Hand-over note after the visit to the battery-storage customer.

They need an air conditioner that mounts through the wall of a battery cabinet and keeps the cells near 25 °C. They expect to take 2,000 a year.

**Fit**
- Wall opening 810 wide and 1,910 mm high, with its sill at floor level.
- M8 bolts: two upright rows 836 apart, seven in each at 240 pitch, the lowest 230 above the sill. Four more at 244 pitch, 1,924 above the sill.
- From the wall's indoor face: at most 110 mm into the aisle and 550 mm outdoors, when closed.
- At most 230 kg, for their lift table.
- Site cables arrive along the indoor wall from either side, about 1.2 m up.

**Duty**
- 9 kW of cooling at 35 °C outdoors with 30 °C return air, and still 6 kW at 55 °C.
- 2.5 kW of heating, down to -30 °C outdoors.
- 400 V, three phases and neutral, 50 Hz, 20 A a phase.
- Alarm contact and RS485.

**Site**
- Dust and rain outdoors; IP55 between outdoor and cabinet air.
- A 12 mm test finger must not reach a turning fan.
- Condensate leaves outdoors, never freezes in its way out, and never spills indoors with the cabinet 2° out of level.
- The outdoor filter is cleaned without tools. Refrigerant pressures are read with the unit running and its panels on.

**Money and maker**
- Factory cost of 2,900 euros at most.
- Our own works builds it: a sheet-metal shop with a coil line. Its fin press makes no fin longer than 300 mm, and large sheets don't fit the deburring drum, so their edges are done by hand.

**Design reasoning**

**What the brief comes down to**

The hard cases are 55 °C outdoors, when the condenser runs near its pressure limit, and -30 °C, when standing water freezes. The opening fixes the body at about 800 x 1,900. The aisle limit puts most of the depth outdoors.

**Two airs in one tall box**

1. *Stacked, not side by side.* Halving the 793 clear width leaves under 400 for each air. A 380 wheel has 0.63 of the disc area of a 480 one and must turn 1.26 times as fast for the same tip speed. I stack them. Compressor and outdoor fan stand below a deck at 589, the indoor fan sits above it at 851, and the evaporator is at the top. The condenser stands at the back, from 600 to 1,362.

2. *A partition that leans.* It rises at 285 behind the face, then leans 30° outdoors from 1,190, over the condenser. Above that, the indoor air has the full depth.

3. *A leaning evaporator.* Upright at the front, a 508 high coil would stand 18 behind the supply grille's neck, with no room for heaters or for air to turn. Leaning 30°, its top lies about 309 back and opens a wedge for both.

4. *Flanges 40 behind the face.* The unit then stands 97 into the aisle, cable cover included, and 495 outdoors, filter included.

**Moving 9 kW**

5. *Evaporator.* Its face is 617 x 508 = 0.31 m². With 2,100 m³/h the air passes at 0.583 / 0.31 = 1.9 m/s. I estimate 450 W per kelvin between entering air and boiling refrigerant: 450 x (30 - 9) = 9.5 kW, plus 0.9 kW as condensate.

6. *Condenser.* 617 x 762 = 0.47 m² and 3,400 m³/h. At an estimated 820 W/K it rejects 820 x (51 - 35) = 13 kW.

7. *Fins in tiers.* The press stops at 300, so fins are 254 high: two tiers in the evaporator, three in the condenser. The evaporator's upper tier would drip onto the lower one, so a gutter at the joint takes its water down two pipes to the pan.

8. *Pressure.* R410A needs 45 bar. The weakest bare condenser tube, at the root of a hairpin's belled mouth (bore 9.6, wall 0.41), sees 4.5 x 9.6 / 0.82 = 53 MPa. Three times that is 158 MPa, below the roughly 200 MPa of soft copper.

9. *Beyond about 52 °C* the controller slows the indoor fan to hold the pressure down. I expect 6.9 kW at 55 °C.

10. *Heating.* A reversed circuit gives little at -30 °C and has to defrost. Three 1 kW elements in star load the phases evenly and don't depend on the weather.

**One fan module, used twice**

11. The cost aim decides this: both airs get the same 480 wheel, 750 W motor, plate and bridge, at different speeds. The wheel's mouth laps 6 over the inlet ring with a 2.5 radial gap. Six screws release a module, and it stands on two runners when drawn out.

12. The motor is bolted up about 200 behind the plate, so the bridge is a channel with gusseted knees and 460 long feet. I estimate its sway at 32 Hz, against 22.5 Hz of unbalance at 1,350 rpm.

**Water, dust and fingers**

13. The pan falls 0.5° toward its spigot. Tilted 2° the other way, water stands 707 x tan 1.5° = 19 deep at the far end; the pan is 40. A lip trap that holds no water hangs in the warm chamber. Below it the hose falls to an outlet low in the right side; only its last 26 or so, on the outlet's spigot, lie level.

14. Panels press 3 mm foam to 2 against standoffs at each screw. The roof runs on over the rear cover as an eave.

15. Return mesh openings are 11.5 square and 64 % open; rear slots are 10 wide. The filter lifts out of a pocket outside the slots, so the fan stays guarded.

16. Both service ports stand out of the rear outlet panel under a small cover with two screws.

**Sheet and mass**

17. The shell is 1.5 galvanised steel, the rear panels 1.2. Using 2 throughout would add some 28 kg over about 7 m², and take my 207 kg sum past the limit.

**How each family is made at 2,000 a year**

- Large sheets: laser and bend, with no dedicated tools. Where folds cross, a flange ends about 3.5 inside the other fold's outer face. Edges are brushed by hand to 0.3 before powder coating.
- Mesh and slotted panels: turret punched, on a regular pitch.
- Cable bars (20,000), pipe stays (16,000) and wheel vanes (28,000): stamped, as these numbers pay for dies.
- Inlet rings and wheel shrouds: spun aluminium.
- Coils: pressed fins with collars, copper hairpins expanded into them, bends torch brazed.
- Grille blades: extruded aluminium, sawn. Display case: moulded ABS. Seals and linings: die-cut foam.
- Coil end plates, baffles, heater brackets and fan plates are screwed to the welded shell through slots, as its width may stray by 4.

Bought: compressor, fan motors, expansion valve, drier, pressure switches, heaters, cut-outs, breakers, contactors, filter, trap and hoses.

**Order of assembly**

1. Weld, coat and seal the shell.
2. Build and leak test both coils with their lines on the bench.
3. Fit gauge line, risers, condenser, rear rail, compressor, pan and evaporator.
4. Braze the last eight joints in the bare shell; test, evacuate and charge.
5. Only then fit grommets, lagging and the linings, which a torch would burn. The drain pan's own lining lies far from the joints and goes in with the pan.
6. Fit heaters, drain, electrical box and wiring, then both fan modules.
7. Close the rear, then the front; add cable cover, flanges and gaskets.

**Check against the brief**

- Opening: met. The body is 802 wide at the eave and 1,906 high over the roof's plugs, in 810 x 1,910.
- Bolts: drawn 836 apart, but not met if the shell's width strays by 4: each row moves 2, and its 10 holes give M8 bolts 1. Side flanges and gaskets need cross slots at least 12 long.
- Aisle and outdoor depth: met, 97 of 110 and 495 of 550.
- Mass: 180 kg is an estimate for this class, but the pieces add up to about 207 kg. Both are under 230; to be weighed.
- Cooling: 10.4 kW at 35 °C and 6.9 kW at 55 °C by estimate with a clean filter. At 35 °C the indoor fan's heat, up to 230 x 1.6 = 0.4 kW, leaves 9.1 kW of dry cooling for 9; to be tested. Not met at 55 °C once the filter is dusty.
- Cells near 25 °C: not shown; the buyer must give their heat and air path.
- Heating: met, 3 kW of elements. Running at -30 °C is to be tested.
- Supply: met, 14 A of 20 on the heaviest phase, about 16 with the compressor's 3.5 kW at 55 °C.
- Alarm contact and RS485: wired from the control board to site terminals; the board's circuit isn't in the model yet and has to be shown.
- IP55: to be tested.
- Finger: met. Mesh of 11.5 and slots of 10 stop it, and the coil shields the fan from the supply grille.
- Condensate: met for 2° of tilt by the sum above. Freezing: not met, as the outlet spigot's 1.5 wall holds back a film of water in the hose, which turns to ice at -30 °C. The hose needs a self-regulating heating cable from deck to outlet, its watts worked out and then tested.
- Filter and pressure reading: met, by points 15 and 16.
- Site cables: met, with two entries at each end of the cover, centred at 1,208.
- Cost: not costed; parts and hours must be summed against 2,900 euros before release. The shared fan module and the absence of dies for large sheets serve it.

Weak spots, all still open:
- At 55 °C the high side sits near 44 bar against a 45 bar switch, and a dusty filter uses up that margin. The instructions must have the filter cleaned before cooling drops below 6 kW; how much dust that allows has to be tested.
- Edge brushing depends on a person, and a missed burr cuts. Each large sheet must pass a sharp-edge tester before powder coating, which adds labour.
- Eight joints are brazed inside the shell, and need their leak test there.
- The sill and the two upper corners are caulked on site. The buyer has to be asked who does it.
- The fan module's frequencies are unmeasured; a first module has to be measured before release.

The model below still has the unheated drain hose and round bolt holes, and comes with neither an edge test nor a cleaning limit for the filter. I won't release it for building until all four are put right.

design.py (build123d, millimetres) builds the pieces and their assembly, and ends with product, the parts list, where each made piece names the folder of its shop programs. Its other words: bodies: what moves as one, the first standing still; joins: how the copies of a body hold; joints: a tree, each at 0 in the pose drawn; after: joints that move first; holds_by: the pair that keeps a setting, or hand, or load; stops: copies that meet at the end of a range; order: each copy with the way it comes from, and how far; show: about six seconds of the product at work; stands: false if it is held, hung or bolted down; mounted: what a wall, door or bench holds; comes_out: pulls right out; yearly: how many are made in a year; spec: the ratings, loads, sizes and flows of such a product; drives: what moves each axis; tools: tool points with their payload; harnesses: wires and cables with their ends, holds and runs, cut to length. Part 1 of 6:

FILE: design.py
import math

from build123d import *

# Datum: the middle of the indoor face's lower edge; y runs outdoors. Shell sheets, linings and lines have it as origin.

# Rating: 10 kW of cooling from 30 C return air at 35 C outdoors, with 0.069 kg/s of R410A between 10.5 and 31.5 bar.
#   Evaporator: 0.31 m2 of face, 18 m2 of collared fins at 12 an inch, 2100 m3/h, 450 W/K: 9.5 kW dry when it boils at 9 C, and 0.9 kW as condensate.
#   Condenser: 0.47 m2 of face, 39 m2 of fins at 18 an inch, 3400 m3/h, 820 W/K: 13.4 kW when it condenses at 51 C.
#   Hot weather: full load (12.4 kW rejected) reaches 43 bar (66 C) at 52 C outdoors. Beyond that, as the liquid probe tells, the controller slows the
#   indoor fan, down to a third, while the valve keeps 6 K of superheat: 6.9 kW (10.4 rejected) at 55 C, with 44 bar and 108 C at the discharge.

# ---- Sheet and holes
# Outer sheets are too large to tumble: brush their cut edges to 0.3 before the powder. The edges are drawn square
T, T_HEAVY, T_REAR, T_LIGHT = 1.5, 2, 1.2, 1
SIDE_BEND = 2  # inside radius of the sides' lips; all other folds have one thickness
RELIEF = 2 * T + 0.5  # a flange ends this far short of a crossing fold
TAB = 22  # spot-weld flange
CORNER = 3  # of the small stampings
RIVET, RIVET_PLAY = 3.2, 0.1
RIVET_HOLE, COATED_RIVET_HOLE = RIVET + RIVET_PLAY, 3.4
CLEAR = {3: 3.4, 4: 4.5, 5: 5.5, 6: 6.6, 8: 9, 10: 11}
FIT_SLOT = {RIVET: (7.3, RIVET_HOLE), 4: (9, 5), 5: (9, 6)}  # at both ends of what spans the welded shell: its width may stray by 4
CLINCH_HOLE = {3: 4.2, 4: 5.4, 5: 6.4}
STUD_FLANGE, STUD_HOLE, FLANGE_NUT = 0.8, 6.5, 4.6  # weld studs M4, ISO 13918; the hole clears the flange and its bead
LOCK_WASHER = 2.2  # a pair of wedge washers locks each screw of the fans

# ---- Cabinet
WIDTH, DEPTH, HEIGHT = 800, 480, 1900
WRAP, SEAM = 15, 1  # the panels' return round the shell; the gap between two panels
SEAL_W, SEAL_T, SEAL_GAP, SEAL_HOLE, SEAL_STOP = 14, 3, 2, 8, 7.1  # foam tape, squeezed by a third onto a clinched standoff at each screw
X_SHELL, Z_ROOF = WIDTH / 2 - T_HEAVY, HEIGHT - T_HEAVY
X_IN = X_SHELL - T
Y_FRONT, Y_REAR = T + SEAL_GAP, DEPTH - T_REAR - SEAL_GAP
X_OPEN = X_SHELL - 25  # edge of the sides' lips
X_CROSS = X_OPEN - 0.5
X_SCREW = 386
CROSS_SCREWS = (-302, 0, 302)
SIDE_SCREWS = [z + k * 358 for z in (97, 649, 1365) for k in (0, 1)]
ROW_IN, PARTITION_ROW_IN = 11, 13  # from a row of screws to the panel's edge
Z_LOW_ROW, Z_DECK_ROW, Z_TOP_ROW = ROW_IN, 543, 1888
Z_RETURN, Z_TERMINAL, Z_UPPER = 559, 1122, 1284  # lower edges of the front panels
Z_OUTLET, Z_REAR_COVER = 575, 1549  # lower edges of the rear panels
RAIL_ROWS, PARTITION_ROWS = (Z_OUTLET - ROW_IN, Z_OUTLET + ROW_IN), (Z_REAR_COVER - PARTITION_ROW_IN, Z_REAR_COVER + PARTITION_ROW_IN)
REAR_COVER_ROWS = (PARTITION_ROWS[1], 1874)
X_EAVE, EAVE, EAVE_DROP, EAVE_PLAY = WIDTH / 2 + 1, (DEPTH - WRAP - 2, DEPTH + 3.5), 15, 1  # the roof's overhang, from and to
TERMINAL_WINDOW, WINDOW_CORNER = (540, 120), 5
STIFFENER, Z_STIFFENERS, Z_COVER_STIFFENERS = (730, 12), (Z_LOW_ROW + 24, Z_DECK_ROW - 18), (REAR_COVER_ROWS[0] + 18, REAR_COVER_ROWS[1] - 18)

# ---- Inside the shell
BASE_RIM, BASE_SIDE = 28, 42
Z_DECK, Z_DECK_LIP = 589, 530
Y_PARTITION, Z_KNEE, LEAN = 285, 1190, 30
SLANT_L, SLANT_LINING = 377, 372  # from the knee
Z_TRAY, TRAY_H, TRAY_LIP = 1113, 181, 26
Z_REAR_RAIL, REAR_RAIL_H = 552, 45
Z_SHELF, Y_RAIL_CLEAT, RAIL_CLEAT_L, RAIL_RIVETS = Z_REAR_RAIL + REAR_RAIL_H, 436, 34, (-8, 8)
X_REAR_RAIL = X_OPEN - 2
LINING, Y_WALL_LINING = 10, 64
X_LINED = X_IN - LINING - 0.5
X_LIFT, Y_LIFT, LIFT_BEAM, SEALING_WASHER = 374, (95, 410), (50, 20), 2  # the beam's width and depth
LIFT_POINTS = [(x, y) for x in (-X_LIFT, X_LIFT) for y in Y_LIFT]
ROOF_EDGE_LINING, BEAM_CLEAR = 30, LIFT_BEAM[0] / 2 + 1
RAIN_DRAIN, RAIN_DRAINS = 10, [(x, y) for x in (-300, -100, 100, 300) for y in (270, 430)]
HOSE_HOLE, WAY_HOLE, SMALL_HOLE, GROMMET_LIP, GROMMET_BARB, GROMMET_CONE = 28, 25, 14, 2, 1, 3

# ---- Wall flange: holes for M8 bolts
Y_FLANGE, FLANGE_LEG, FLANGE_SCREW_IN, WALL_HOLE, WALL_GASKET = 42, 26, 14, 10, 5
GASKET_JOINT = 120  # above the flange's middle, between two bolts
SIDE_FLANGE = dict(length=HEIGHT, reach=32, row=20, bolts=[240 * k for k in range(-3, 4)], screws=[360 * (k - 2.5) for k in range(6)])
TOP_FLANGE = dict(length=2 * X_SHELL, reach=37, row=26, corner=12, bolts=[244 * (k - 1.5) for k in range(4)], screws=[240 * (k - 1.5) for k in range(4)])

# ---- Supply grille
Z_GRILLE, GRILLE, GRILLE_FRAME, NECK_DEPTH = 1733, (620, 204), (720, 250), 37
GRILLE_CORNER = 10
GRILLE_WINDOW = (GRILLE[0] + 12, GRILLE[1] + 6)  # it passes the neck and the pins' heads
GRILLE_STUDS = [(x, z) for x in (-338, 338) for z in (-90, 90)]
BLADES, BLADE_PITCH, Y_BLADE, BLADE_TILT = 7, 28, 9, 10
BLADE_NOSE, BLADE_TAPER, BLADE_TAIL, BLADE_PIN, WAVE_WASHER = 6, 10, 29, 3, 0.5
BLADE_L, WASHER_GAP, PIN_FLOAT = 618, 0.7, 0.5  # the right pin is driven until the wave washer's gap is right; the left end floats
BLADE_LEVELS = [BLADE_PITCH * (k - (BLADES - 1) / 2) for k in range(BLADES)]

# ---- Return mesh and rear slots
Z_FAN, MESH_HOLE, MESH_PITCH, MESH_COUNT = 851, 11.5, (14.5, 14.3), (43, 33)
COLLAR, COLLAR_FOOT = (622, 472), 20
COLLAR_RIVETS_SIDE, COLLAR_RIVETS_CROSS = (-149, 149), (-242, 0, 242)
SLOT, SLOT_PITCH, INLET_SLOTS, OUTLET_SLOTS = (60, 10), (66, 14), (8, 30), (9, 53)
FILTER, FILTER_T, FILTER_RIM, FILTER_MESH, FILTER_PLAY, FILTER_RAIL = (610, 490), 10, 15, 20, 0.5, 450
FILTER_FIELD, FILTER_BOX, FILTER_BOX_FOOT = [side - 2 * FILTER_RIM for side in FILTER], 50, 18

# ---- Display
Z_DISPLAY, DISPLAY_WINDOW, KEYPAD = 1349, 86, 73
DISPLAY_SCREWS = [(-95, 52), (95, 52)]
LCD_UP, LCD_VIEW = 20, (48, 22)
KEYS = [(14 * k, -13) for k in range(-2, 3)] + [(0, -1), (0, -25)]
CASE, CASE_DEPTH, CASE_WALL, BOARD_SEAT = 94, 20, 2, 9
CASE_BOSSES, BOARD_BOSSES = [(-53, 0), (53, 0)], [(x, y) for x in (-31, 31) for y in (-35, 35)]
BOSS_D, BOSS_H, BOSS_FLOOR, CASE_EAR = 5.8, BOARD_SEAT - CASE_WALL, 1.4, 9
BOARD_T, BOARD_HOLE, BOARD_CORNER = 1.6, 3.2, 2
PILOT, PIN_DRAFT = 2.3, 0.01  # for tapping screws 2.9
DISPLAY_BRACKET_H, DISPLAY_BRACKET_RIM, DISPLAY_BRACKET_SPAN = 110, 10, 120
PLUG_WINDOW, TAIL_SLOT = (36, 24), (22, 3)
DISPLAY_BOARD, DISPLAY_PLUG, KEYPAD_TAIL, LCD_ROWS = (72, 80), (0, -12), (0, -32), 30
TAIL_SOCKET, TAIL_FOLDS = (0, -27), [(-32, -5), (-42.5, -5), (-42.5, -12)]  # the tail goes round the board's edge to its back

# ---- Cable cover
COVER_L, COVER_OUT, COVER_BACK, COVER_FACE = 790, 50, 172, 96
Z_COVER = Z_TERMINAL + COVER_BACK / 2
X_HINGE, HINGE_L, KNUCKLE = 317.5, 55, 3
HINGE_SCREWS, HINGE_EAR = [(side * X_HINGE, Z_TERMINAL + 30) for side in (-1, 1)], 8  # they take the pull of the open cover
COVER_SLOPE = math.atan2((COVER_BACK - COVER_FACE) / 2, COVER_OUT - KNUCKLE)
CLEAT_SCREWS, CLEAT_SCREW_DOWN = (-15.5, 15.5), 31
CLEAT_SEAT, ENTRY_EDGE, ENTRY_FOOT = (12, 42), (2.5, 59.5), 144  # from and to, down the slope; the foot's length
ENTRY_HOLE, ENTRY_LEVELS, Y_ENTRY = 35, (-30, 30), -25
X_END_PLATE = COVER_L / 2 - 0.5
X_SITE_BRIDGE, SITE_BRIDGE_L, COVER_EARTH = 358, 96, (235, -30)

# ---- Fan module; depths count from the plate's inlet face
Y_FAN, RING_MOUTH, RING_THROAT, RING_DEPTH, ROTOR_NOSE = 58, 410, 330, 48, 84
Y_OUTDOOR_FAN, Z_OUTDOOR_FAN = 460, 290
FAN_PLATE, FAN_SCREW_X, FAN_SCREW_LEVELS = (740, 516), 358, (-220, 0, 220)
FAN_POST_L, X_FAN_POST = 490, FAN_SCREW_X - 13
WHEEL_D, WHEEL_MOUTH, WHEEL_FRONT, WHEEL_BACK = 480, 338, 70, 160
RING_FLARE, SHROUD_FLARE, SHROUD_DEPTH = (RING_MOUTH - RING_THROAT) / 2, 20, 28
RING_BELL = (RING_THROAT / 2, RING_FLARE, RING_MOUTH / 2 + TAB, RING_DEPTH - T)
SHROUD_BELL = (WHEEL_MOUTH / 2, SHROUD_FLARE, WHEEL_D / 2, SHROUD_DEPTH)
VANES, VANE_R, VANE_CENTRE, VANE_START, VANE_ARC = 7, 300, 150, 23, 28
VANE_TABS, VANE_TAB, VANE_HOLE = (12, 24), 1, 5.5  # the tabs' places and width, in degrees of the vane's arc
ROTOR_D, ROTOR_CIRCLE, STATOR_CIRCLE, MOTOR_BACK = 138, 158, 115, 203
ROTOR_FLANGE = (WHEEL_BACK + T_HEAVY, WHEEL_BACK + T_HEAVY + 6)
MANDREL_CORNER, FAN_PLATE_RIM, FAN_SEAL_W, FAN_SEAL_T = 2 * T, 14, 10, 6  # the seal is squeezed to 4
BRIDGE_SPAN, BRIDGE_W, BRIDGE_FOOT, BRIDGE_RELIEF, BRIDGE_WINDOW, Y_BRIDGE_WINDOW = 620, 160, 30, 5, (110, 90), 120
BRIDGE_FOOT_L, WING_TIP, WING_ROOT = 460, 22, 35  # each leg spreads into two wings along its foot
X_RUNNER, RUNNER_W, RUNNER_SOLE, RUNNER_STUD, RUNNER_HOLES, RUNNER_LAP = 150, 40, -250, -235, [(-10, -67), (10, -67)], 10
GUSSET, GUSSET_LAP, GUSSET_WAY, GUSSET_RIVET = 80, 18, (35, 35), 4
GUSSET_RIVETS = [at for reach in (30, 70) for at in ((reach, GUSSET_LAP / 2), (GUSSET_LAP / 2, reach))]
BRIDGE_SCREWS = [(x, z) for x in (-328, 328) for z in (-215, -75, 75, 215)]

# ---- Coils. A coil's frame: x along the tubes, y upstream from the leaving face, z across the tubes
TUBE, TUBE_WALL, TUBE_PITCH, ROWS, PACK_TUBES, CIRCUITS = 9.52, 0.45, 25.4, 3, 10, 5
ROW_PITCH = TUBE_PITCH * math.cos(math.radians(30))
COIL_DEPTH, PACK_H, EVAP_PACKS, COND_PACKS = 72, PACK_TUBES * TUBE_PITCH, 2, 3
FIN_T, FIN_W, TIER_NOTCH = 0.15, 66, (27.5, 1.1)
FINS = {"evaporator": (2.1, 42, 7), "condenser": (1.4, 49, 9)}  # pitch, fins that the press counts off into a pack, packs along the tubes
FIN_L, FIN_HOLE = round(math.prod(FINS["evaporator"]), 1), 9.85  # the raw tube is laced with 0.3 of play
FIN_COLLAR, FIN_COLLAR_FLATS = 10.1, 15
EXPANDED, EXPANDED_WALL, BELL_WALL, BELL_DEPTH, TUBE_CONE = 9.9, 0.43, 0.41, 6, 1.5  # a hairpin's leg and mouth, as the expander leaves them
MOUTH_FLARE, BULLET_STOP = (0.6, 1), 1  # the flare's gain across and its depth; the bullet stops so far short of the bend
X_COIL, COIL_RIM, X_COIL_SCREW, X_COIL_EDGE, X_COIL_RAIL = -14, 2.5, 363, 371, 354
END_PLATE_LIP, PLATE_COLLAR, FLANGE_TAPER = 12, 2, 16
LEFT_GUTTER, GUTTER_LIP = (26, 8), 18  # the left plate's lip and its upturn; the right plate's lip, which carries the gutter
GUTTER_SECTION, GUTTER_ENDS = [(299, COIL_DEPTH), (315, COIL_DEPTH), (337, 85), (349, 76)], (80, 490)
GUTTER_RIVETS = [(305.5, z) for z in (110, 285, 460)]
CASING_L, CASING_FLANGE, CASING_EAR, CASING_RIVET_DOWN = FIN_L - 1, 14, (15.5, 11), 8  # an ear's reach over the end plate's lip, and its height
X_LIP_RIVET = {side: X_COIL + side * (FIN_L / 2 + 11) for side in (-1, 1)}
CASING_LEVELS = {"tier gutter": PACK_H - TIER_NOTCH[1], "top plate": EVAP_PACKS * PACK_H}  # their undersides, on the fins
TIER_GUTTER, TIER_TONGUE = (26, 16.5), 30  # width and depth
DOWNPIPE, DOWNPIPE_L, DOWNPIPES = 12, 215, [(X_COIL + side * 285, COIL_DEPTH + 15) for side in (-1, 1)]
EVAP_BAFFLE, COND_BAFFLE, BAFFLE_LIP, BAFFLE_LIP_L = 93, 132, 10, 580
X_MOUTH = X_COIL + FIN_L / 2 + T + 10  # open ends of the hairpins
EVAP_H, COND_H = EVAP_PACKS * PACK_H, COND_PACKS * PACK_H
Y_EVAP, Z_EVAP, Y_COND, Z_COND = 55, 1365, 465, 600
EVAP_RAIL = dict(length=560, middle=294, holes=(-256, -160, 10, 160, 256))  # it ends over the drain pan
COND_RAIL = dict(length=852, middle=336, holes=(-385, -280, 0, 280))
*EVAP_SCREWS, EVAP_BAFFLE_SCREW = [EVAP_RAIL["middle"] + z for z in EVAP_RAIL["holes"]]
Y_SKIRT, SKIRT_FOOT, SKIRT_PLAY, SKIRT_GAP, X_SKIRT = 42, 8, 0.5, 2.5, 366
X_SKIRT_EAR, SKIRT_EAR, SKIRT_RIVET = 342, (18, 26), 18
PAN_PLUG, PAN_PLUG_T = (32, 82), 12
COND_BAFFLE_SCREW, *COND_SCREWS = [COND_RAIL["middle"] + z for z in COND_RAIL["holes"]]
BEND_TUBE, BEND_WALL, SOCKET, BRAZE_PLAY = TUBE, 0.6, 8, 0.1
HEADER, HEADER_WALL, X_HEADER, HEADER_IN = 22, 2, 340, 7  # the wall laps a stub by over three of its walls; the lines stand in saddles
HEADER_END, SADDLE_END, CAP_WALL, CAP_DISH = 15, 27, 1.2, 3  # a header ends so far beyond a stub, or beyond its line
HAIRPIN_LEG, BEND_LEG, STUB_L = round(FIN_L) + 18, BELL_DEPTH + 2, round(X_HEADER - HEADER_IN - X_MOUTH) + BELL_DEPTH
SUCTION_LEVEL, HOT_GAS_LEVEL, LIQUID_LEVEL = 55, 97, 722  # the suction gas leaves at the header's foot, and takes the oil along
FEEDER, FEEDER_CIRCLE, FEEDER_KNEE, DISTRIBUTOR_AT, DISTRIBUTOR_H = 5, 15, 35, (X_HEADER, 31, 450), 35
FEEDER_ANGLES = (270, 198, 342, 126, 54)  # from the top circuit down
DISTRIBUTOR = [(6.5, DISTRIBUTOR_H), (6.5, 26), (12, 14), (12, 0)]  # radius and height, from the inlet end
CHAMBER, CHAMBER_DEPTH, CHAMBER_POINT, PASSAGE, PASSAGES_CROSS = 8, 12, 140, 1.8, 29.5
BUSH = [(BEND_TUBE / 2 - 0.3, -BELL_DEPTH), (BEND_TUBE / 2, 0.3 - BELL_DEPTH), (BEND_TUBE / 2, 0), (5.25, 0), (5.25, 2)]
PROBE, PROBE_L, WELL, WELL_WALL, WELL_L = 5, 25, 6.35, 0.6, 20
Z_SUCTION_PROBE, BOILING_PROBE_LEVEL, LIQUID_PROBE_LEVEL = 1180, 100, 660  # the superheat is read on the riser, in the mixed gas of all circuits
HEATER_L, HEATER_OFF, HEATER_LEVELS, HEATER_GROWTH = 620, 35, (360, 420, 480), 4  # the elements are fast at the left, and grow to the right
X_HEATER_BRACKET = {-1: X_COIL - HEATER_L / 2, 1: X_COIL + HEATER_L / 2 + HEATER_GROWTH}
HEATER_THREAD, HEATER_TUBE, HEATER_FIN, HEATER_FIN_T, HEATER_FIN_PITCH, HEATER_FINS = 14, 8.5, 24, 0.3, 5, 113
HEATER_BRACKET_FROM, HEATER_BRACKET_H, HEATER_LIP, HEATER_TIES = 250, 62, 20, {-1: 385, 1: 462}
Z_HOOD, HOOD_EDGES, HOOD_LIP = 1842, (175, 322), 12  # in the cabinet's frame
HOOD_TAB, HOOD_RIVETS = [(y, 494) for y in (-HEATER_BRACKET_H, -6)], [(y, 501) for y in (-50, -20)]  # the tab's lower edge
X_CUT_OUTS, Y_CUT_OUT, Y_STAR_POINT, CUT_OUT_CAP, STAR_POINT_CAP, CAP_DEPTH = 235, 272, 198, 15, 25, 4
CUT_OUT_SCREWS, CUT_OUT_TABS, STAR_POINT_SCREWS, STAR_POINT_TABS = (-12, 12), 12, (-23, 23), 14

# ---- Compressor, lines and drain
X_COMP, Y_COMP, Z_BED, MOUNT_H, FOOT_T, FOOT_CIRCLE = 130, 125, 30, 30, 3, 176
BED_SIDES, BED_ENDS = (-116, 74), (-115, 325)  # from the compressor's axis
SHELL_D, BELT, BELT_LEVEL, BELT_END = 134, (4, 14), 35, (36, 12)  # the heating belt's section, and the moulding where its lead leaves
BELT_LEAD = SHELL_D / 2 + 5
ACCUMULATOR_OFF, Z_DISCHARGE, Z_SUCTION, LINE_SOCKET = 120, 440, 430, 10
SUCTION, LIQUID, HOT_GAS, TAP = 15.88, 9.52, 12, 6.35
LINE_WALL = {FEEDER: 0.8, TAP: 0.8, LIQUID: 0.8, HOT_GAS: 1.2, SUCTION: 1}
LINE_BEND = {FEEDER: 10, TAP: 13, LIQUID: 20, HOT_GAS: 18, SUCTION: 32}
Y_SUCTION, X_LIQUID, Y_LIQUID = 205, 334, 255
X_HOT_GAS, Y_HOT_GAS, Z_HOT_GAS, Z_HOT_GAS_END = 215, 236, 250, 320
HOT_GAS_RISE, HOT_GAS_JOG, X_HOT_GAS_CLIP, Z_HOT_GAS_CLIP = (372, 325), (345, 1150), 347, 520  # the jog's upper y and lower z
Y_LIQUID_FALL, Z_LIQUID_LOW, Z_LIQUID_JOG = 340, 310, 1150
Z_DISCHARGE_TOP, FEED_RISE, FEED_OFF = Z_DISCHARGE + 55, 50, 100
X_LOOP, Y_LOOP, Z_LOOP_TOP, Z_LOOP_LOW = 320, 55, Z_SUCTION + 60, 130
X_HIGH_SWITCH, Z_LOW_SWITCH = 265, 300
SADDLE_LAP, SADDLE_WALL = 9, 1.2
HOT_GAS_STAY, HOT_GAS_STAY_W, HOT_GAS_STAY_LEVEL, STAY_RIVETS = (298, 318, 343, 370), 40, 280, (-12, 12)  # x of its ends and folds, in the condenser's frame
HIGH_PORT_LEVEL, LOW_PORT_LEVEL, PORT_NOTCHES = 590, 650, (14, 19)  # in the condenser's frame; both service ports stand out of the outlet panel
PORT_THREAD, PORT_PITCH, PORT_FLATS, PORT_HOLE, PORT_WINDOW = 11.1, 1.27, 14, 11.5, 22  # quarter-inch flare, 7/16-20
PORT_NOSE, PORT_TAIL, PORT_NUT, PORT_CAP, PORT_CAP_THREAD = 26, 16, 4, 11, 7
PORT_COVER, PORT_COVER_LIP, X_PORT_COVER = (60, 110, 28), 16, 350
Z_PORT_COVER = Z_COND + COND_H - (HIGH_PORT_LEVEL + LOW_PORT_LEVEL) / 2
PORT_COVER_SCREWS = [(0, side * (PORT_COVER[1] + PORT_COVER_LIP) / 2) for side in (-1, 1)]
Z_GAUGE_TAP, GAUGE_TAP_ANGLE, X_GAUGE, Z_GAUGE_CLIP, Z_GAUGE_KNEE, GAUGE_JOG = 400, 30, 387, 496, 515, (425, 620)  # the jog's y and lower z
Z_SUCTION_JOINT, COUPLING_STOP = 450, 1
TAIL_OFF, RISER_OFF, TAIL_TOP, RISER_TOP = 112, 200, 450, 390  # in the evaporator's frame: both risers end just inside the rear cover
DRIER, DRIER_L, Z_DRIER = 42, 140, 360
VALVE_DOWN, VALVE_OUT, VALVE_AT = 40, 35, (230, 150, 420)
Z_SUCTION_STAY, Z_LIQUID_STAY, STAY, STAY_SLOT = 990, 1030, (58, 16), (35, 35)  # reach and width; the slot's middle and length
SLEEVE_WALL, Z_LOOP_SLEEVE = 9, 280
SLEEVED = SUCTION + 2 * SLEEVE_WALL
CLIP_RING, CLIP_TAB, CLIP_W, CLIP_SCREW = 0.6, 1.2, 12, 9  # the screw stands this far from the pipe's skin
PAN, Y_PAN, Z_PAN, PAN_FALL = (744, 140, 40), 115, 1302, 0.5  # it falls toward the spigot, and holds its water at a tilt of 3 degrees
PAN_STUDS, X_DRAIN, Y_DRAIN = (-200, 200), 335, 130
PAN_BRACKET, PAN_LINING = (100, 40, 60), 5  # the bracket's reach, width and leg
SPIGOT, SPIGOT_BORE, HOSE, HOSE_CLAMP_DOWN = 16, 13, 22, 16
SPIGOT_SHAPE = [(SPIGOT / 2 - 0.5, -28), (SPIGOT / 2, -26), (SPIGOT / 2, 0), (11, 0), (11, T)]
Y_DRAIN_OUT, Z_DRAIN_OUT = 408, 24
Z_TRAP, TRAP_HOSE, TRAP_CLAMP = 820, 27, 38  # from the trap's middle to each hose, and to its clamp
TRAP_HALF = [(15, 20), (SPIGOT / 2, 25), (SPIGOT / 2, 48), (SPIGOT / 2 - 0.5, 50)]
HOSE_BEND, HOSE_JOG, X_HOSE, Z_HOSE_KNEE, HOSE_SWEEP = 80, (555, 465), 375, 95, 240  # the sweep is the x of its last corner
HOSE_CLIPS = [(X_DRAIN, Y_DRAIN, 915), (X_HOSE, Y_DRAIN, 220)]

# ---- Electrical box. Its frame: x right, y up, z from the back wall toward the lid
BOX, BOX_LIP, BOX_AT = (330, 400, 140), 18, (-185, 165, 270)
BOX_POST_W, BOX_POSTS, BOX_LEVELS = 40, (-130, 130), (-178, 178)
LID_SCREWS = [(x, y) for x in (-175, 175) for y in (-160, 0, 160)]
DIN_L, SHORT_DIN_L, DIN_STUD_IN, DIN_SEAT, DIN_FOOT = 320, 195, 10, 2, 5.5
BOX_RAILS = {"DIN rail-2": (0, -95), "Short DIN rail-1": (-42, 65)}
CONTROL_BOARD, CONTROL_AT, STANDOFF = (100, 160), (110, 75), 10
CONTROL_HOLES = [(x, y) for x in (-44, 44) for y in (-74, 74)]
CONTROL_PLUGS = {"J1": (8, -72), "J2": (-22, -72), "J3": (20, 58), "J4": (20, 32), "J5": (20, 6), "J6": (20, -20), "J7": (20, -46), "J8": (-28, 56)}
PLUG_NETS = {
    "J1": ["+24V_IN", "GND"],
    "J2": ["HEAT_COIL", "GND", "COOL_COIL", "GND", "+24V", "PHASE_OK"],
    "J3": ["+5V", "GND", "DISPLAY_A", "DISPLAY_B"],
    "J4": ["ALARM_COM", "ALARM_NO", "ALARM_NC", "GND", "REMOTE", "GND", "SITE_A", "SITE_B"],
    "J5": ["+5V", "GND", "RETURN_T", "HUMIDITY", "SUCTION_T", "GND", "BOILING_T", "GND", "+24V", "CUTOUT_OK"],
    "J6": ["+12V", "VALVE_A", "VALVE_B", "VALVE_C", "VALVE_D"],
    "J7": ["FAN1_SPEED", "FAN1_TACHO", "GND"],
    "J8": ["FAN2_SPEED", "FAN2_TACHO", "GND", "PHASE_OK", "HIGH_OK", "HIGH_OK", "LOW_OK", "LIQUID_T", "GND"],
}
EARTH_AT, TRAY_EARTHS = (-142, -155), [(-190, Z_COVER + 30), (135, Z_COVER - 40)]  # for the box, the shell and the cable cover
EARTH_STUD, EARTH_WASHER, LUG_T = 6, 1.6, 0.8  # a ring lug M6 lies between the bare sheet and the washer
MOUTH, COIL_MOUTH = 8, (10, 15)  # a terminal's mouth, high and deep; the coil terminals' offset and level
DIN_SIZES = {  # width, height, depth, nose, shoulder, poles
    "Main breaker": (71.2, 85, 68, 45, 44, 4),
    "Compressor breaker": (53.4, 85, 68, 45, 44, 3),
    "Heater breaker": (53.4, 85, 68, 45, 44, 3),
    "Fan breaker": (35.6, 85, 68, 45, 44, 2),
    "Contactor": (45, 85, 97, 51, 68, 3),
    "Power supply": (36, 90, 53, 45, 44, 4),
    "Phase monitor": (17.8, 85, 68, 45, 44, 3),
    "Power terminal": (10.2, 47.7, 42, 33.4, 31.5, 1),
    "Earth terminal": (10.2, 47.7, 42, 33.4, 31.5, 1),
    "Load terminal": (6.2, 47.7, 42, 33.4, 31.5, 1),
    "Load earth terminal": (6.2, 47.7, 42, 33.4, 31.5, 1),
    "Signal terminal": (5.2, 47.7, 42, 33.4, 31.5, 1),
    "End stop": (8, 44, 30, 20, 18, 0),
}
DIN_ROWS = {  # under the cable cover; lower and upper rail of the box
    "DIN rail-1": ["End stop", "Earth terminal", "Main breaker", *["Power terminal"] * 4, "Earth terminal", "End stop", *["Signal terminal"] * 8, "End stop"],
    "DIN rail-2": ["End stop", *["Earth terminal"] * 2, *["Power terminal"] * 4, "Fan breaker", "Heater breaker", "Compressor breaker", "Phase monitor",
                   *["Load terminal"] * 2, "Power supply", "End stop"],
    "Short DIN rail-1": ["End stop", *["Load earth terminal", "Load terminal", "Load terminal"] * 2, *["Load earth terminal", "Contactor"] * 2, "End stop"],
}

# ---- Ways of the cables: mains go up the left wall, signals up the right one
GLAND_KINDS = {"Lead gland": (12, 5), "Cable gland": (16, 10), "Feeder gland": (20, 13), "Outdoor loom gland": (25, 17), "Tray loom gland": (25, 17),
               "Loom gland": (40, 28)}  # thread and bore
# A hole for each cable; with 1 of rubber round each, they need 13.7, 15.6 and 20.8 of their glands' bores
GLAND_INSERTS = {"Outdoor loom gland": "1 x 5 and 3 x 4", "Tray loom gland": "1 x 7 and 2 x 5", "Loom gland": "1 x 7, 5 x 5 and 2 x 4"}
INSERT_ENDS, INSERT_BUNDLES = (4, 25), dict(zip(GLAND_INSERTS, (9.5, 11.5, 16)))
GLAND_PLAY, GLAND_THREAD, GLAND_H, GLAND_NUT = 0.3, 9, 27, 6
BOX_GLANDS = {"feeder": (-132, 27), "indoor fan": (-95, 27), "outdoor fan": (-78, 68), "heaters": (-42, 47), "compressor": (2, 78),
              "outdoor signals": (82, 50), "indoor signals": (130, 98)}  # x and z in the box's top wall
BOX_SIDE_GLANDS = {"crankcase": (-165, 85)}  # y and z in its right wall
DECK_GLANDS = {**{name: (BOX_AT[0] + BOX_GLANDS[name][0], BOX_AT[1] - BOX_GLANDS[name][1]) for name in ("feeder", "indoor fan", "heaters")},
               "indoor signals": (360, 92)}
TRAY_GLANDS = {"feeder": (-315, 1180), "heaters": (-350, 1200), "tray signals": (320, 1200)}
TRAY_TOP_WAYS = {"heaters": (-350, 20), "display": (170, 20), "cut-out": (340, 20)}
LINING_NOTCH = (-203, 84, 196)  # the deck's lining is cut back to this x, between these y
BAR_L, BAR_W, BAR_FOOT, BAR_OFF, HANGER_OFF = 75, 18, 20, 16, 42
TIE_SLOT, TIE_SLOTS = (8, 4), range(10, 70, 14)
Y_BARS, Z_BARS, BAR_PITCH = 105, 720, 130
BAR_LEVELS = {side: [Z_BARS + k * BAR_PITCH for k in range(count)] for side, count in ((-1, 4), (1, 5))}
HANGERS = {"outdoor fan": (-300, 198), "compressor": (-124, 40), "left signals": (40, 40), "middle signals": (155, 40), "right signals": (270, 40),
           "rear left": (-15, 150), "rear middle": (90, 180), "rear right": (190, 180), "rear corner": (260, 180)}  # where each bar begins
POST_RISE, TRAY_BAR, WALL_HANGER = 42, (-258, -45), (305, 510)
POSTS = {"heaters": (-296, 106, 180, 1), "fan signals": (344, 168, 180, 1), "outdoor fan": (-278, 268, 90, -1)}  # x, y, angle; on the deck or under it
TIE_MOUNT, BRIDGE_MOUNTS, COIL_MOUNTS = (19, 4), [(220, -20), (140, 0)], [(342, z) for z in (65, 145, 225)]
SKIRT_MOUNT, BOX_WALL_MOUNT, BOX_TOP_MOUNT, HEATER_MOUNTS = (105, 1350), (68, 27), (153, 55), [(346, z) for z in (355, 485)]
RISER_TIES, TAIL_TIE, Z_LOOP_TIES, Z_DRIER_TIE, Z_LIQUID_TIE, Z_FAN_TIE = range(10, 401, 130), 77, (450, 380), 428, 575, 500
TRAY_MOUNTS, BOX_MOUNTS = [(-155, -65), (235, 30), (150, 50)], [(-20, -30), (70, -30), (32, -3), (148, -45), (122, -160)]
MOTOR_NOSE, MOTOR_NOSE_LEVEL, COMPRESSOR_NOSE = 92, 190, (-62, 368)
FAN_SOCKET_THREAD, FAN_SOCKET_FLATS, FAN_SOCKET_NUT, FAN_SOCKET_MOUTH, FAN_SOCKET_BACK = 16, 19, 3, 10, -9
AIR_SENSOR, AIR_SENSOR_L, AIR_SENSOR_AT = 12, 60, (337.5, 160, 1062)

# ---- Frames of the modules
FACING, AXIAL, TURNED, FLIPPED = Rot(90, 0, 0), Rot(-90, 0, 0), Rot(0, 0, 180), Rot(0, 180, 0)
FANS = [Pos(0, Y_FAN, Z_FAN), Pos(0, Y_OUTDOOR_FAN, Z_OUTDOOR_FAN) * Rot(180, 0, 0)]
EVAP = Pos(0, Y_EVAP, Z_EVAP) * Rot(-LEAN, 0, 0)
COND = Pos(0, Y_COND, Z_COND + COND_H) * Rot(180, 0, 0)
SLANT = Pos(0, Y_PARTITION, Z_KNEE) * Rot(-LEAN, 0, 0)
COMPRESSOR = Pos(X_COMP, Y_COMP, Z_BED + MOUNT_H)
BOX_FRAME = Pos(*BOX_AT) * FACING
DISPLAY = Pos(0, T, Z_DISPLAY) * FACING
COVER = Pos(0, 0, Z_COVER)
INLET = Pos(0, DEPTH, Z_OUTDOOR_FAN)
FILTER_SEAT = INLET * Pos(0, FILTER_BOX)
GAUGE_TAP = Pos(X_HEADER, Y_SUCTION, Z_GAUGE_TAP) * Rot(0, 0, GAUGE_TAP_ANGLE) * Rot(0, 90, 0)
LOW_PORT = COND * Pos(X_COIL_SCREW, 2 * T, LOW_PORT_LEVEL) * FACING * Rot(0, 0, 90)
PORT_COVER_SEAT = Pos(X_PORT_COVER, DEPTH, Z_PORT_COVER) * AXIAL
VALVE = EVAP * Pos(*VALVE_AT) * Rot(0, 0, -90)
PAN_FRAME = Pos(X_DRAIN, Y_PAN, Z_PAN - HOSE_CLAMP_DOWN) * Rot(0, PAN_FALL, 0) * Pos(-X_DRAIN, 0, HOSE_CLAMP_DOWN)
FLANGES = [Pos(-X_SHELL, Y_FLANGE, HEIGHT / 2) * FLIPPED, Pos(X_SHELL, Y_FLANGE, HEIGHT / 2), Pos(0, Y_FLANGE, Z_ROOF) * Rot(0, -90, 0)]
CONTROL = BOX_FRAME * Pos(*CONTROL_AT, STANDOFF)
DIN_RAILS = {"DIN rail-1": Pos(0, Y_FAN - T, Z_COVER) * FACING, **{rail: BOX_FRAME * Pos(*at, T) for rail, at in BOX_RAILS.items()}}
DIN_STUDS = {rail: [side * (length / 2 - DIN_STUD_IN) for side in (-1, 1)] for rail, length in zip(DIN_RAILS, (DIN_L, DIN_L, SHORT_DIN_L))}

CUT = Mode.SUBTRACT
UP = (Align.CENTER, Align.CENTER, Align.MIN)


# ======== Planes and sketches

def at_x(x):
    return Plane.YZ.offset(x)


def at_y(y):
    """Sketches lie in x and z; a positive extrusion runs indoors."""
    return Plane.XZ.offset(-y)


def at_z(z):
    return Plane.XY.offset(z)


def on_circle(d, angles):
    return [(d / 2 * math.cos(math.radians(a)), d / 2 * math.sin(math.radians(a))) for a in angles]


ROTOR_HOLES, STATOR_HOLES = (on_circle(d, range(45, 360, 90)) for d in (ROTOR_CIRCLE, STATOR_CIRCLE))
RING_RIVETS = on_circle(RING_MOUTH + TAB, range(45, 360, 90))
FEET = on_circle(FOOT_CIRCLE, (60, 180, 300))
VANE_PLACES = [Rot(0, 0, 360 * k / VANES) * Pos(-VANE_CENTRE, 0) * Rot(0, 0, VANE_START) for k in range(VANES)]
VANE_HOLES = [tuple((vane * Pos(*tab)).position)[:2] for vane in VANE_PLACES for tab in on_circle(2 * VANE_R, VANE_TABS)]
FEEDER_HOLES = on_circle(FEEDER_CIRCLE, FEEDER_ANGLES)


def bent_line(points, radii):
    """Straights through the points, with an arc at each corner."""
    points = [Vector(p) for p in points]
    edges, last = [], points[0]
    for a, b, c, r in zip(points, points[1:], points[2:], radii):
        back, on = (a - b).normalized(), (c - b).normalized()
        half = math.radians(back.get_angle(on)) / 2
        start, end = b + back * (r / math.tan(half)), b + on * (r / math.tan(half))
        crown = b + (back + on).normalized() * (r / math.sin(half) - r)
        edges += [Edge.make_line(last, start), Edge.make_three_point_arc(start, crown, end)]
        last = end
    return [*edges, Edge.make_line(last, points[-1])]


def folded(plane, points, t=T, radius=None):
    """Section of a folded sheet: the points follow one face, and the metal lies to their left."""
    radius = radius or t
    near = [Vector(p) for p in points]
    ways = [(b - a).normalized() for a, b in zip(near, near[1:])]
    lefts = [Vector(-w.Y, w.X) for w in (ways[0], *ways, ways[-1])]
    far = [p + (a + b) * (t / (1 + a.dot(b))) for p, a, b in zip(near, lefts, lefts[1:])]
    outside = [a.cross(b).Z > 0 for a, b in zip(ways, ways[1:])]
    edges = bent_line(near, [radius + t * o for o in outside]) + bent_line(far, [radius + t * (not o) for o in outside])
    with BuildSketch(plane) as section:
        make_face([*edges, Edge.make_line(near[0], far[0]), Edge.make_line(near[-1], far[-1])])
    return section.sketch


def circles(plane, d, centres=((0, 0),)):
    with BuildSketch(plane) as sketch:
        with Locations(*centres):
            Circle(d / 2)
    return sketch.sketch


def slots(plane, size, centres):
    with BuildSketch(plane) as sketch:
        with Locations(*centres):
            SlotOverall(*FIT_SLOT[size])
    return sketch.sketch


def oblong(plane, w, h, centres=((0, 0),), r=0):
    with BuildSketch(plane) as sketch:
        with Locations(*centres):
            RectangleRounded(w, h, r) if r else Rectangle(w, h)
    return sketch.sketch


def band(plane, half, start, end):
    """A rectangle, even about the plane's second axis."""
    return oblong(plane, 2 * half, end - start, [(0, (start + end) / 2)])


def outline(plane, points):
    with BuildSketch(plane) as sketch:
        Polygon(*points, align=None)
    return sketch.sketch


def hexagon(plane, flats):
    with BuildSketch(plane) as sketch:
        RegularPolygon(flats / 2, 6, major_radius=False)
    return sketch.sketch


def perforated(plane, hole, pitch, count):
    """A punched field, one pitch wide for each opening."""
    openings = [Wire.make_rect(*hole, Plane((pitch[0] * (i - (count[0] - 1) / 2), pitch[1] * (k - (count[1] - 1) / 2), 0)))
                for i in range(count[0]) for k in range(count[1])]
    return plane.location * Face(Wire.make_rect(pitch[0] * count[0], pitch[1] * count[1]), openings)


def corners_at(strip, ends, t=T):
    """The two edges through the sheet at each end of a strip."""
    through = strip.edges().filter_by(lambda edge: abs(edge.length - t) < 0.01)
    return [edge for end in ends for edge in through.sort_by_distance(end)[:2]]


def gland_kind(cable):
    return {"indoor signals": "Loom gland", "outdoor signals": "Outdoor loom gland", "tray signals": "Tray loom gland", "feeder": "Feeder gland",
            "display": "Lead gland", "cut-out": "Lead gland"}.get(cable, "Cable gland")


def gland_holes(plane, glands):
    """For glands M12 to M40 x 1.5."""
    with BuildSketch(plane) as sketch:
        for cable, centre in glands.items():
            with Locations(centre):
                Circle((GLAND_KINDS[gland_kind(cable)][0] + GLAND_PLAY) / 2)
    return sketch.sketch


def rows(*levels):
    return [(x, z) for z in levels for x in CROSS_SCREWS]


def pairs(x, levels):
    return [(side * x, z) for side in (-1, 1) for z in levels]


def spot(frame, *point):
    return (frame * Pos(*point)).position


FRONT_LEVELS = SIDE_SCREWS + [Z_COVER + z for z in ENTRY_LEVELS]
FRONT_SCREWS = pairs(X_SCREW, FRONT_LEVELS) + rows(Z_LOW_ROW, Z_DECK_ROW, Z_TOP_ROW)
REAR_LEVELS = [*SIDE_SCREWS, *REAR_COVER_ROWS]
REAR_SCREWS = pairs(X_SCREW, REAR_LEVELS) + rows(Z_LOW_ROW, *RAIL_ROWS, PARTITION_ROWS[0], *REAR_COVER_ROWS)
PORTS = [(X_HEADER, HIGH_PORT_LEVEL), (X_COIL_SCREW, LOW_PORT_LEVEL)]


# ======== Shell

def side_sheet():
    with BuildPart() as side:
        extrude(folded(at_z(0), [(X_OPEN, Y_FRONT), (X_SHELL, Y_FRONT), (X_SHELL, Y_REAR), (X_OPEN, Y_REAR)], T, SIDE_BEND), Z_ROOF)
        extrude(circles(at_y(Y_FRONT), SEAL_STOP, [(X_SCREW, z) for z in FRONT_LEVELS]), -T, mode=CUT)
        extrude(circles(at_y(Y_REAR), SEAL_STOP, [(X_SCREW, z) for z in REAR_LEVELS]), T, mode=CUT)
        extrude(band(at_z(Z_ROOF), X_EAVE, EAVE[0] - T / 2, DEPTH), -T, mode=CUT)  # the roof's eave lies here
        extrude(circles(at_x(X_IN), CLINCH_HOLE[5], [(Y_FLANGE - FLANGE_SCREW_IN, HEIGHT / 2 + z) for z in SIDE_FLANGE["screws"]]), T, mode=CUT)
    return side.part


def make_left_side():
    with BuildPart() as side:
        mirror(side_sheet(), Plane.YZ)
    return side.part


def make_right_side():
    with BuildPart() as side:
        add(side_sheet())
        extrude(circles(at_x(X_IN), SPIGOT + 0.5, [(Y_DRAIN_OUT, Z_DRAIN_OUT)]), T, mode=CUT)
    return side.part


def make_base():
    with BuildPart() as base:
        extrude(folded(at_x(0), [(Y_FRONT, BASE_RIM), (Y_FRONT, 0), (Y_REAR, 0), (Y_REAR, BASE_RIM), (Y_REAR - TAB, BASE_RIM)]), X_CROSS, both=True)
        extrude(folded(at_y(DEPTH / 2), [(-X_IN, BASE_SIDE), (-X_IN, 0), (X_IN, 0), (X_IN, BASE_SIDE)]), DEPTH / 2 - Y_FRONT - RELIEF, both=True)
        extrude(circles(at_y(DEPTH), SEAL_STOP, rows(Z_LOW_ROW)), DEPTH, mode=CUT)
        extrude(circles(at_x(X_IN), SPIGOT + 0.5, [(Y_DRAIN_OUT, Z_DRAIN_OUT)]), -T, mode=CUT)
        extrude(circles(at_z(0), RAIN_DRAIN, RAIN_DRAINS), T, mode=CUT)
    return base.part


def make_roof():
    """Its eave runs on over the rear cover and both its corners, and ends in a drip edge."""
    low, (ear, edge), front = Z_ROOF - TAB, EAVE, Y_FRONT + RELIEF
    with BuildPart() as roof:
        extrude(folded(at_x(0), [(ear, Z_ROOF), (Y_FRONT, Z_ROOF), (Y_FRONT, low)]), X_CROSS, both=True)
        extrude(folded(at_x(0), [(edge, Z_ROOF - EAVE_DROP), (edge, Z_ROOF), (ear, Z_ROOF)]), X_EAVE, both=True)
        extrude(folded(at_y(ear - T), [(X_IN, low), (X_IN, Z_ROOF), (-X_IN, Z_ROOF), (-X_IN, low)]), ear - T - front, FRONT)
        extrude(band(at_z(Z_ROOF), X_IN - RELIEF - 0.5, ear - T, ear), -T)
        extrude(circles(at_y(Y_FRONT), SEAL_STOP, rows(Z_TOP_ROW)), -T, mode=CUT)
        extrude(circles(at_z(Z_ROOF), CLINCH_HOLE[5], [(x, Y_FLANGE - FLANGE_SCREW_IN) for x in TOP_FLANGE["screws"]]), -T, mode=CUT)
        extrude(circles(at_z(Z_ROOF), CLEAR[10], LIFT_POINTS), -T, mode=CUT)
    return roof.part


def make_roof_rail():
    """Spot welded under the eave; the rear cover's top edge seals on it."""
    row, top = REAR_COVER_ROWS[1], Z_ROOF - T
    with BuildPart() as rail:
        extrude(folded(at_x(0), [(Y_REAR, row - PARTITION_ROW_IN), (Y_REAR, top), (Y_REAR - TAB, top)]), X_CROSS, both=True)
        extrude(circles(at_y(Y_REAR), SEAL_STOP, rows(row)), T, mode=CUT)
    return rail.part


def make_deck():
    """Floor of the indoor air chamber."""
    low, middle = Z_DECK - TAB, (Y_FRONT + Y_PARTITION) / 2
    with BuildPart() as deck:
        extrude(folded(at_x(0), [(middle, Z_DECK), (Y_FRONT, Z_DECK), (Y_FRONT, Z_DECK_LIP)]), X_CROSS, both=True)
        extrude(folded(at_x(0), [(Y_PARTITION, low), (Y_PARTITION, Z_DECK), (middle, Z_DECK)]), X_IN - RELIEF, both=True)
        extrude(folded(at_y(middle), [(X_IN, low), (X_IN, Z_DECK), (-X_IN, Z_DECK), (-X_IN, low)]), middle - Y_FRONT - RELIEF, both=True)
        extrude(circles(at_y(Y_FRONT), SEAL_STOP, rows(Z_DECK_ROW)), -T, mode=CUT)
        extrude(circles(at_z(Z_DECK), HOSE_HOLE, [(X_DRAIN, Y_DRAIN)]), -T, mode=CUT)
        extrude(circles(at_z(Z_DECK), WAY_HOLE, [(X_HEADER, Y_SUCTION)]), -T, mode=CUT)
        extrude(gland_holes(at_z(Z_DECK), DECK_GLANDS), -T, mode=CUT)
        extrude(circles(at_z(Z_DECK), SMALL_HOLE, [(X_LIQUID, Y_LIQUID)]), -T, mode=CUT)
    return deck.part


def make_partition():
    """Wall between the two airs: upright behind the indoor fan, then leaning over the condenser. Tabs lap both side walls all the way:
    the slant's are folded indoors, clear of the condenser's rails."""
    def on_slant(y):
        return y, Z_KNEE + (y - Y_PARTITION) / math.tan(math.radians(LEAN))

    lower = [(Y_PARTITION, Z_KNEE), (Y_PARTITION, Z_DECK - TAB)]
    tabs = [(-X_IN, TAB), (-X_IN, 0), (X_IN, 0), (X_IN, TAB)]
    with BuildPart() as wall:
        extrude(folded(at_x(0), [(Y_REAR - T, PARTITION_ROWS[1] + PARTITION_ROW_IN), on_slant(Y_REAR - T), *lower]), X_CROSS, both=True)
        extrude(folded(at_x(0), [on_slant(spot(SLANT, 0, 0, SLANT_L).Y), *lower]), X_IN - RELIEF, both=True)
        extrude(folded(Plane((0, Y_PARTITION, Z_DECK - TAB)), tabs), Z_KNEE - Z_DECK + TAB - RELIEF)
        extrude(folded(Plane(SLANT * Pos(0, T, RELIEF) * TURNED), tabs), SLANT_L - RELIEF)
        extrude(circles(at_y(Y_REAR), SEAL_STOP, rows(*PARTITION_ROWS)), T, mode=CUT)
    return wall.part


def make_terminal_tray():
    """Cross member behind the cable cover; it carries the site terminals."""
    top = Z_TRAY + TRAY_H
    back = [(Y_FAN, Z_TRAY), (Y_FAN, top)]
    with BuildPart() as tray:
        extrude(folded(at_x(0), [(Y_FRONT, Z_TRAY + TRAY_LIP), (Y_FRONT, Z_TRAY), *back, (Y_FRONT, top), (Y_FRONT, top - TRAY_LIP)]), X_CROSS, both=True)
        extrude(folded(at_x(0), [(Y_FRONT + RELIEF, Z_TRAY), *back, (Y_FRONT + RELIEF, top)]), X_IN, both=True)
        for x, z in HINGE_SCREWS:
            extrude(band(at_y(Y_FRONT).shift_origin((x, Y_FRONT, 0)), HINGE_L / 2, Z_TRAY + TRAY_LIP, z + HINGE_EAR), -T)
        extrude(circles(at_y(Y_FRONT), SEAL_STOP, HINGE_SCREWS), -T, mode=CUT)
        extrude(gland_holes(at_y(Y_FAN), TRAY_GLANDS), T, mode=CUT)
        extrude(circles(at_y(Y_FAN), EARTH_STUD, TRAY_EARTHS), T, mode=CUT)
        extrude(circles(at_y(Y_FAN), 4, [(x, Z_COVER) for x in DIN_STUDS["DIN rail-1"]]), T, mode=CUT)
        extrude(gland_holes(at_z(top), TRAY_TOP_WAYS), -T, mode=CUT)
    return tray.part


SHELF_RIVETS = pairs(X_COIL_SCREW, [Y_RAIL_CLEAT + y for y in RAIL_RIVETS])

def make_rear_rail():
    """It is riveted in under the condenser, which has gone in with its lines."""
    with BuildPart() as rail:
        extrude(folded(at_x(0), [(Y_REAR - TAB, Z_REAR_RAIL), (Y_REAR, Z_REAR_RAIL), (Y_REAR, Z_SHELF), (Y_COND - COIL_DEPTH, Z_SHELF)]), X_REAR_RAIL, both=True)
        extrude(circles(at_y(Y_REAR), SEAL_STOP, rows(*RAIL_ROWS)), T, mode=CUT)
        extrude(circles(at_z(Z_SHELF), RIVET_HOLE, SHELF_RIVETS), -T, mode=CUT)
    return rail.part


def make_rail_cleat():
    with BuildPart() as cleat:
        extrude(folded(at_y(0), [(0, -TAB), (0, 0), (X_COIL_RAIL - X_IN, 0)]), RAIL_CLEAT_L / 2, both=True)
        extrude(slots(at_z(0), RIVET, [(X_COIL_SCREW - X_IN, y) for y in RAIL_RIVETS]), -T, mode=CUT)
    return cleat.part


def side_angle(length, x_edge, x_screw, levels, size):
    """An angle on a side wall that carries a coil or a fan plate and stops air passing beside it. Turned over, it serves the other wall.
    The welding jig takes the wall by its foot and front lip, and the angle by pins in its outer holes."""
    with BuildPart() as angle:
        extrude(folded(at_z(0), [(x_edge - X_IN, 0), (0, 0), (0, TAB)]), length / 2, both=True)
        extrude(circles(at_y(T), CLINCH_HOLE[size], [(x_screw - X_IN, z) for z in sorted({*levels, *(-z for z in levels)})]), T, mode=CUT)
    return angle.part


def make_fan_post():
    return side_angle(FAN_POST_L, X_FAN_POST, FAN_SCREW_X, FAN_SCREW_LEVELS, 5)


def make_evaporator_rail():
    return side_angle(EVAP_RAIL["length"], X_COIL_RAIL, X_COIL_SCREW, EVAP_RAIL["holes"], 4)


def make_condenser_rail():
    port = LOW_PORT_LEVEL - COND_RAIL["middle"]
    with BuildPart() as rail:
        add(side_angle(COND_RAIL["length"], X_COIL_RAIL, X_COIL_SCREW, COND_RAIL["holes"], 4))
        extrude(circles(at_y(T), PORT_HOLE, [(X_COIL_SCREW - X_IN, z) for z in (-port, port)]), T, mode=CUT)
    return rail.part


def make_box_post():
    x = BOX_POST_W / 2
    with BuildPart() as post:
        extrude(folded(at_z(T), [(-x, TAB), (-x, 0), (x, 0), (x, TAB)]), Z_DECK - 2 * T)
        extrude(circles(at_y(T), CLINCH_HOLE[5], [(0, BOX_AT[2] + z) for z in BOX_LEVELS]), T, mode=CUT)
    return post.part


def make_compressor_bed():
    """A hat section from the base's front rim to its rear one, so that the floor doesn't drum under the compressor."""
    (left, right), (front, rear), foot = BED_SIDES, BED_ENDS, T + T_HEAVY - Z_BED
    with BuildPart() as bed:
        extrude(folded(at_y(rear), [(right + TAB, foot), (right, foot), (right, 0), (left, 0), (left, foot), (left - TAB, foot)], T_HEAVY), rear - front)
        extrude(circles(at_z(0), CLEAR[8], FEET), -T_HEAVY, mode=CUT)
    return bed.part


def make_lifting_beam():
    """From side to side, it takes the eye bolts' moment off the roof: 1.5 kN at each end, the cabinet jerked up on two, bend it to about 65 MPa."""
    (width, depth), end, relief = LIFT_BEAM, X_IN - T, 2 * T_HEAVY + 0.5
    with BuildPart() as beam:
        for plane, half, run in ((at_x(0), width / 2, end), (at_y(0), end, width / 2)):
            extrude(folded(plane, [(half, -depth), (half, 0), (-half, 0), (-half, -depth)], T_HEAVY), run - relief, both=True)
        extrude(circles(at_z(0), CLEAR[10], pairs(X_LIFT, [0])), -T_HEAVY, mode=CUT)
    return beam.part


def make_pan_bracket():
    reach, width, leg = PAN_BRACKET
    with BuildPart() as bracket:
        extrude(folded(at_x(0), [(reach, 0), (0, 0), (0, -leg)]), width / 2, both=True)
        extrude(circles(at_z(0), STUD_HOLE, [(0, Y_PAN - Y_FAN)]), -T, mode=CUT)
    return bracket.part


def slotted_strip(section, face):
    """A folded strip, spot welded by its foot; a tie passes two of the slots in its face."""
    with BuildPart() as bar:
        extrude(folded(at_x(0), section), BAR_W / 2, both=True)
        fillet(corners_at(bar, [(0, *section[0]), (0, *section[-1])]), CORNER)
        extrude(oblong(at_z(face), *TIE_SLOT, [(0, y) for y in TIE_SLOTS], r=1), -T, mode=CUT)
    return bar.part


def tie_bar(stand_off):
    return slotted_strip([(-BAR_FOOT, 0), (0, 0), (0, stand_off - T), (BAR_L, stand_off - T)], stand_off)


def make_cable_post():
    return slotted_strip([(T - POST_RISE, -BAR_FOOT), (T - POST_RISE, 0), (BAR_L, 0)], T)


def make_cable_bar():
    return tie_bar(BAR_OFF)


def make_cable_hanger():
    return tie_bar(HANGER_OFF)


def flange_angle(length, reach, row, bolts, screws, corner=0):
    with BuildPart() as flange:
        extrude(folded(at_z(0), [(reach, 0), (0, 0), (0, -FLANGE_LEG)], T_HEAVY), length / 2, both=True)
        if corner:
            fillet(flange.edges().filter_by(Axis.Y).group_by(Axis.X)[-1], corner)
        extrude(circles(at_y(0), WALL_HOLE, [(row, z) for z in bolts]), T_HEAVY, mode=CUT)
        extrude(circles(at_x(0), CLEAR[5], [(-FLANGE_SCREW_IN, z) for z in screws]), T_HEAVY, mode=CUT)
    return flange.part


def make_side_flange():
    return flange_angle(**SIDE_FLANGE)


def make_top_flange():
    return flange_angle(**TOP_FLANGE)


# ======== Seals and linings

def wall_gasket(start, end, reach, row, bolts, corner=0, **_):
    """It reaches the shell, and so covers the seam under the flange. The sill and the two upper corners are caulked on site."""
    with BuildPart() as gasket:
        extrude(oblong(at_y(0), reach, end - start, [(reach / 2, (start + end) / 2)]), -WALL_GASKET)
        if corner:
            fillet(gasket.edges().filter_by(Axis.Y).group_by(Axis.X)[-1], corner)
        extrude(circles(at_y(0), WALL_HOLE, [(row, z) for z in bolts]), -WALL_GASKET, mode=CUT)
    return gasket.part


def make_long_side_gasket():
    return wall_gasket(-HEIGHT / 2, GASKET_JOINT, **SIDE_FLANGE)


def make_short_side_gasket():
    return wall_gasket(GASKET_JOINT, HEIGHT / 2, **SIDE_FLANGE)


def make_top_gasket():
    return wall_gasket(-X_SHELL, X_SHELL, **TOP_FLANGE)


def side_seal(start, end, levels=FRONT_LEVELS):
    with BuildPart() as seal:
        extrude(band(at_y(0), SEAL_W / 2, start, end), SEAL_T)
        extrude(circles(at_y(0), SEAL_HOLE, [(0, z) for z in levels]), SEAL_T, mode=CUT)
    return seal.part


def make_lower_side_seal():
    return side_seal(Z_LOW_ROW - SEAL_W / 2, HEIGHT / 2)


def make_upper_side_seal():
    return side_seal(HEIGHT / 2, Z_TOP_ROW + SEAL_W / 2)
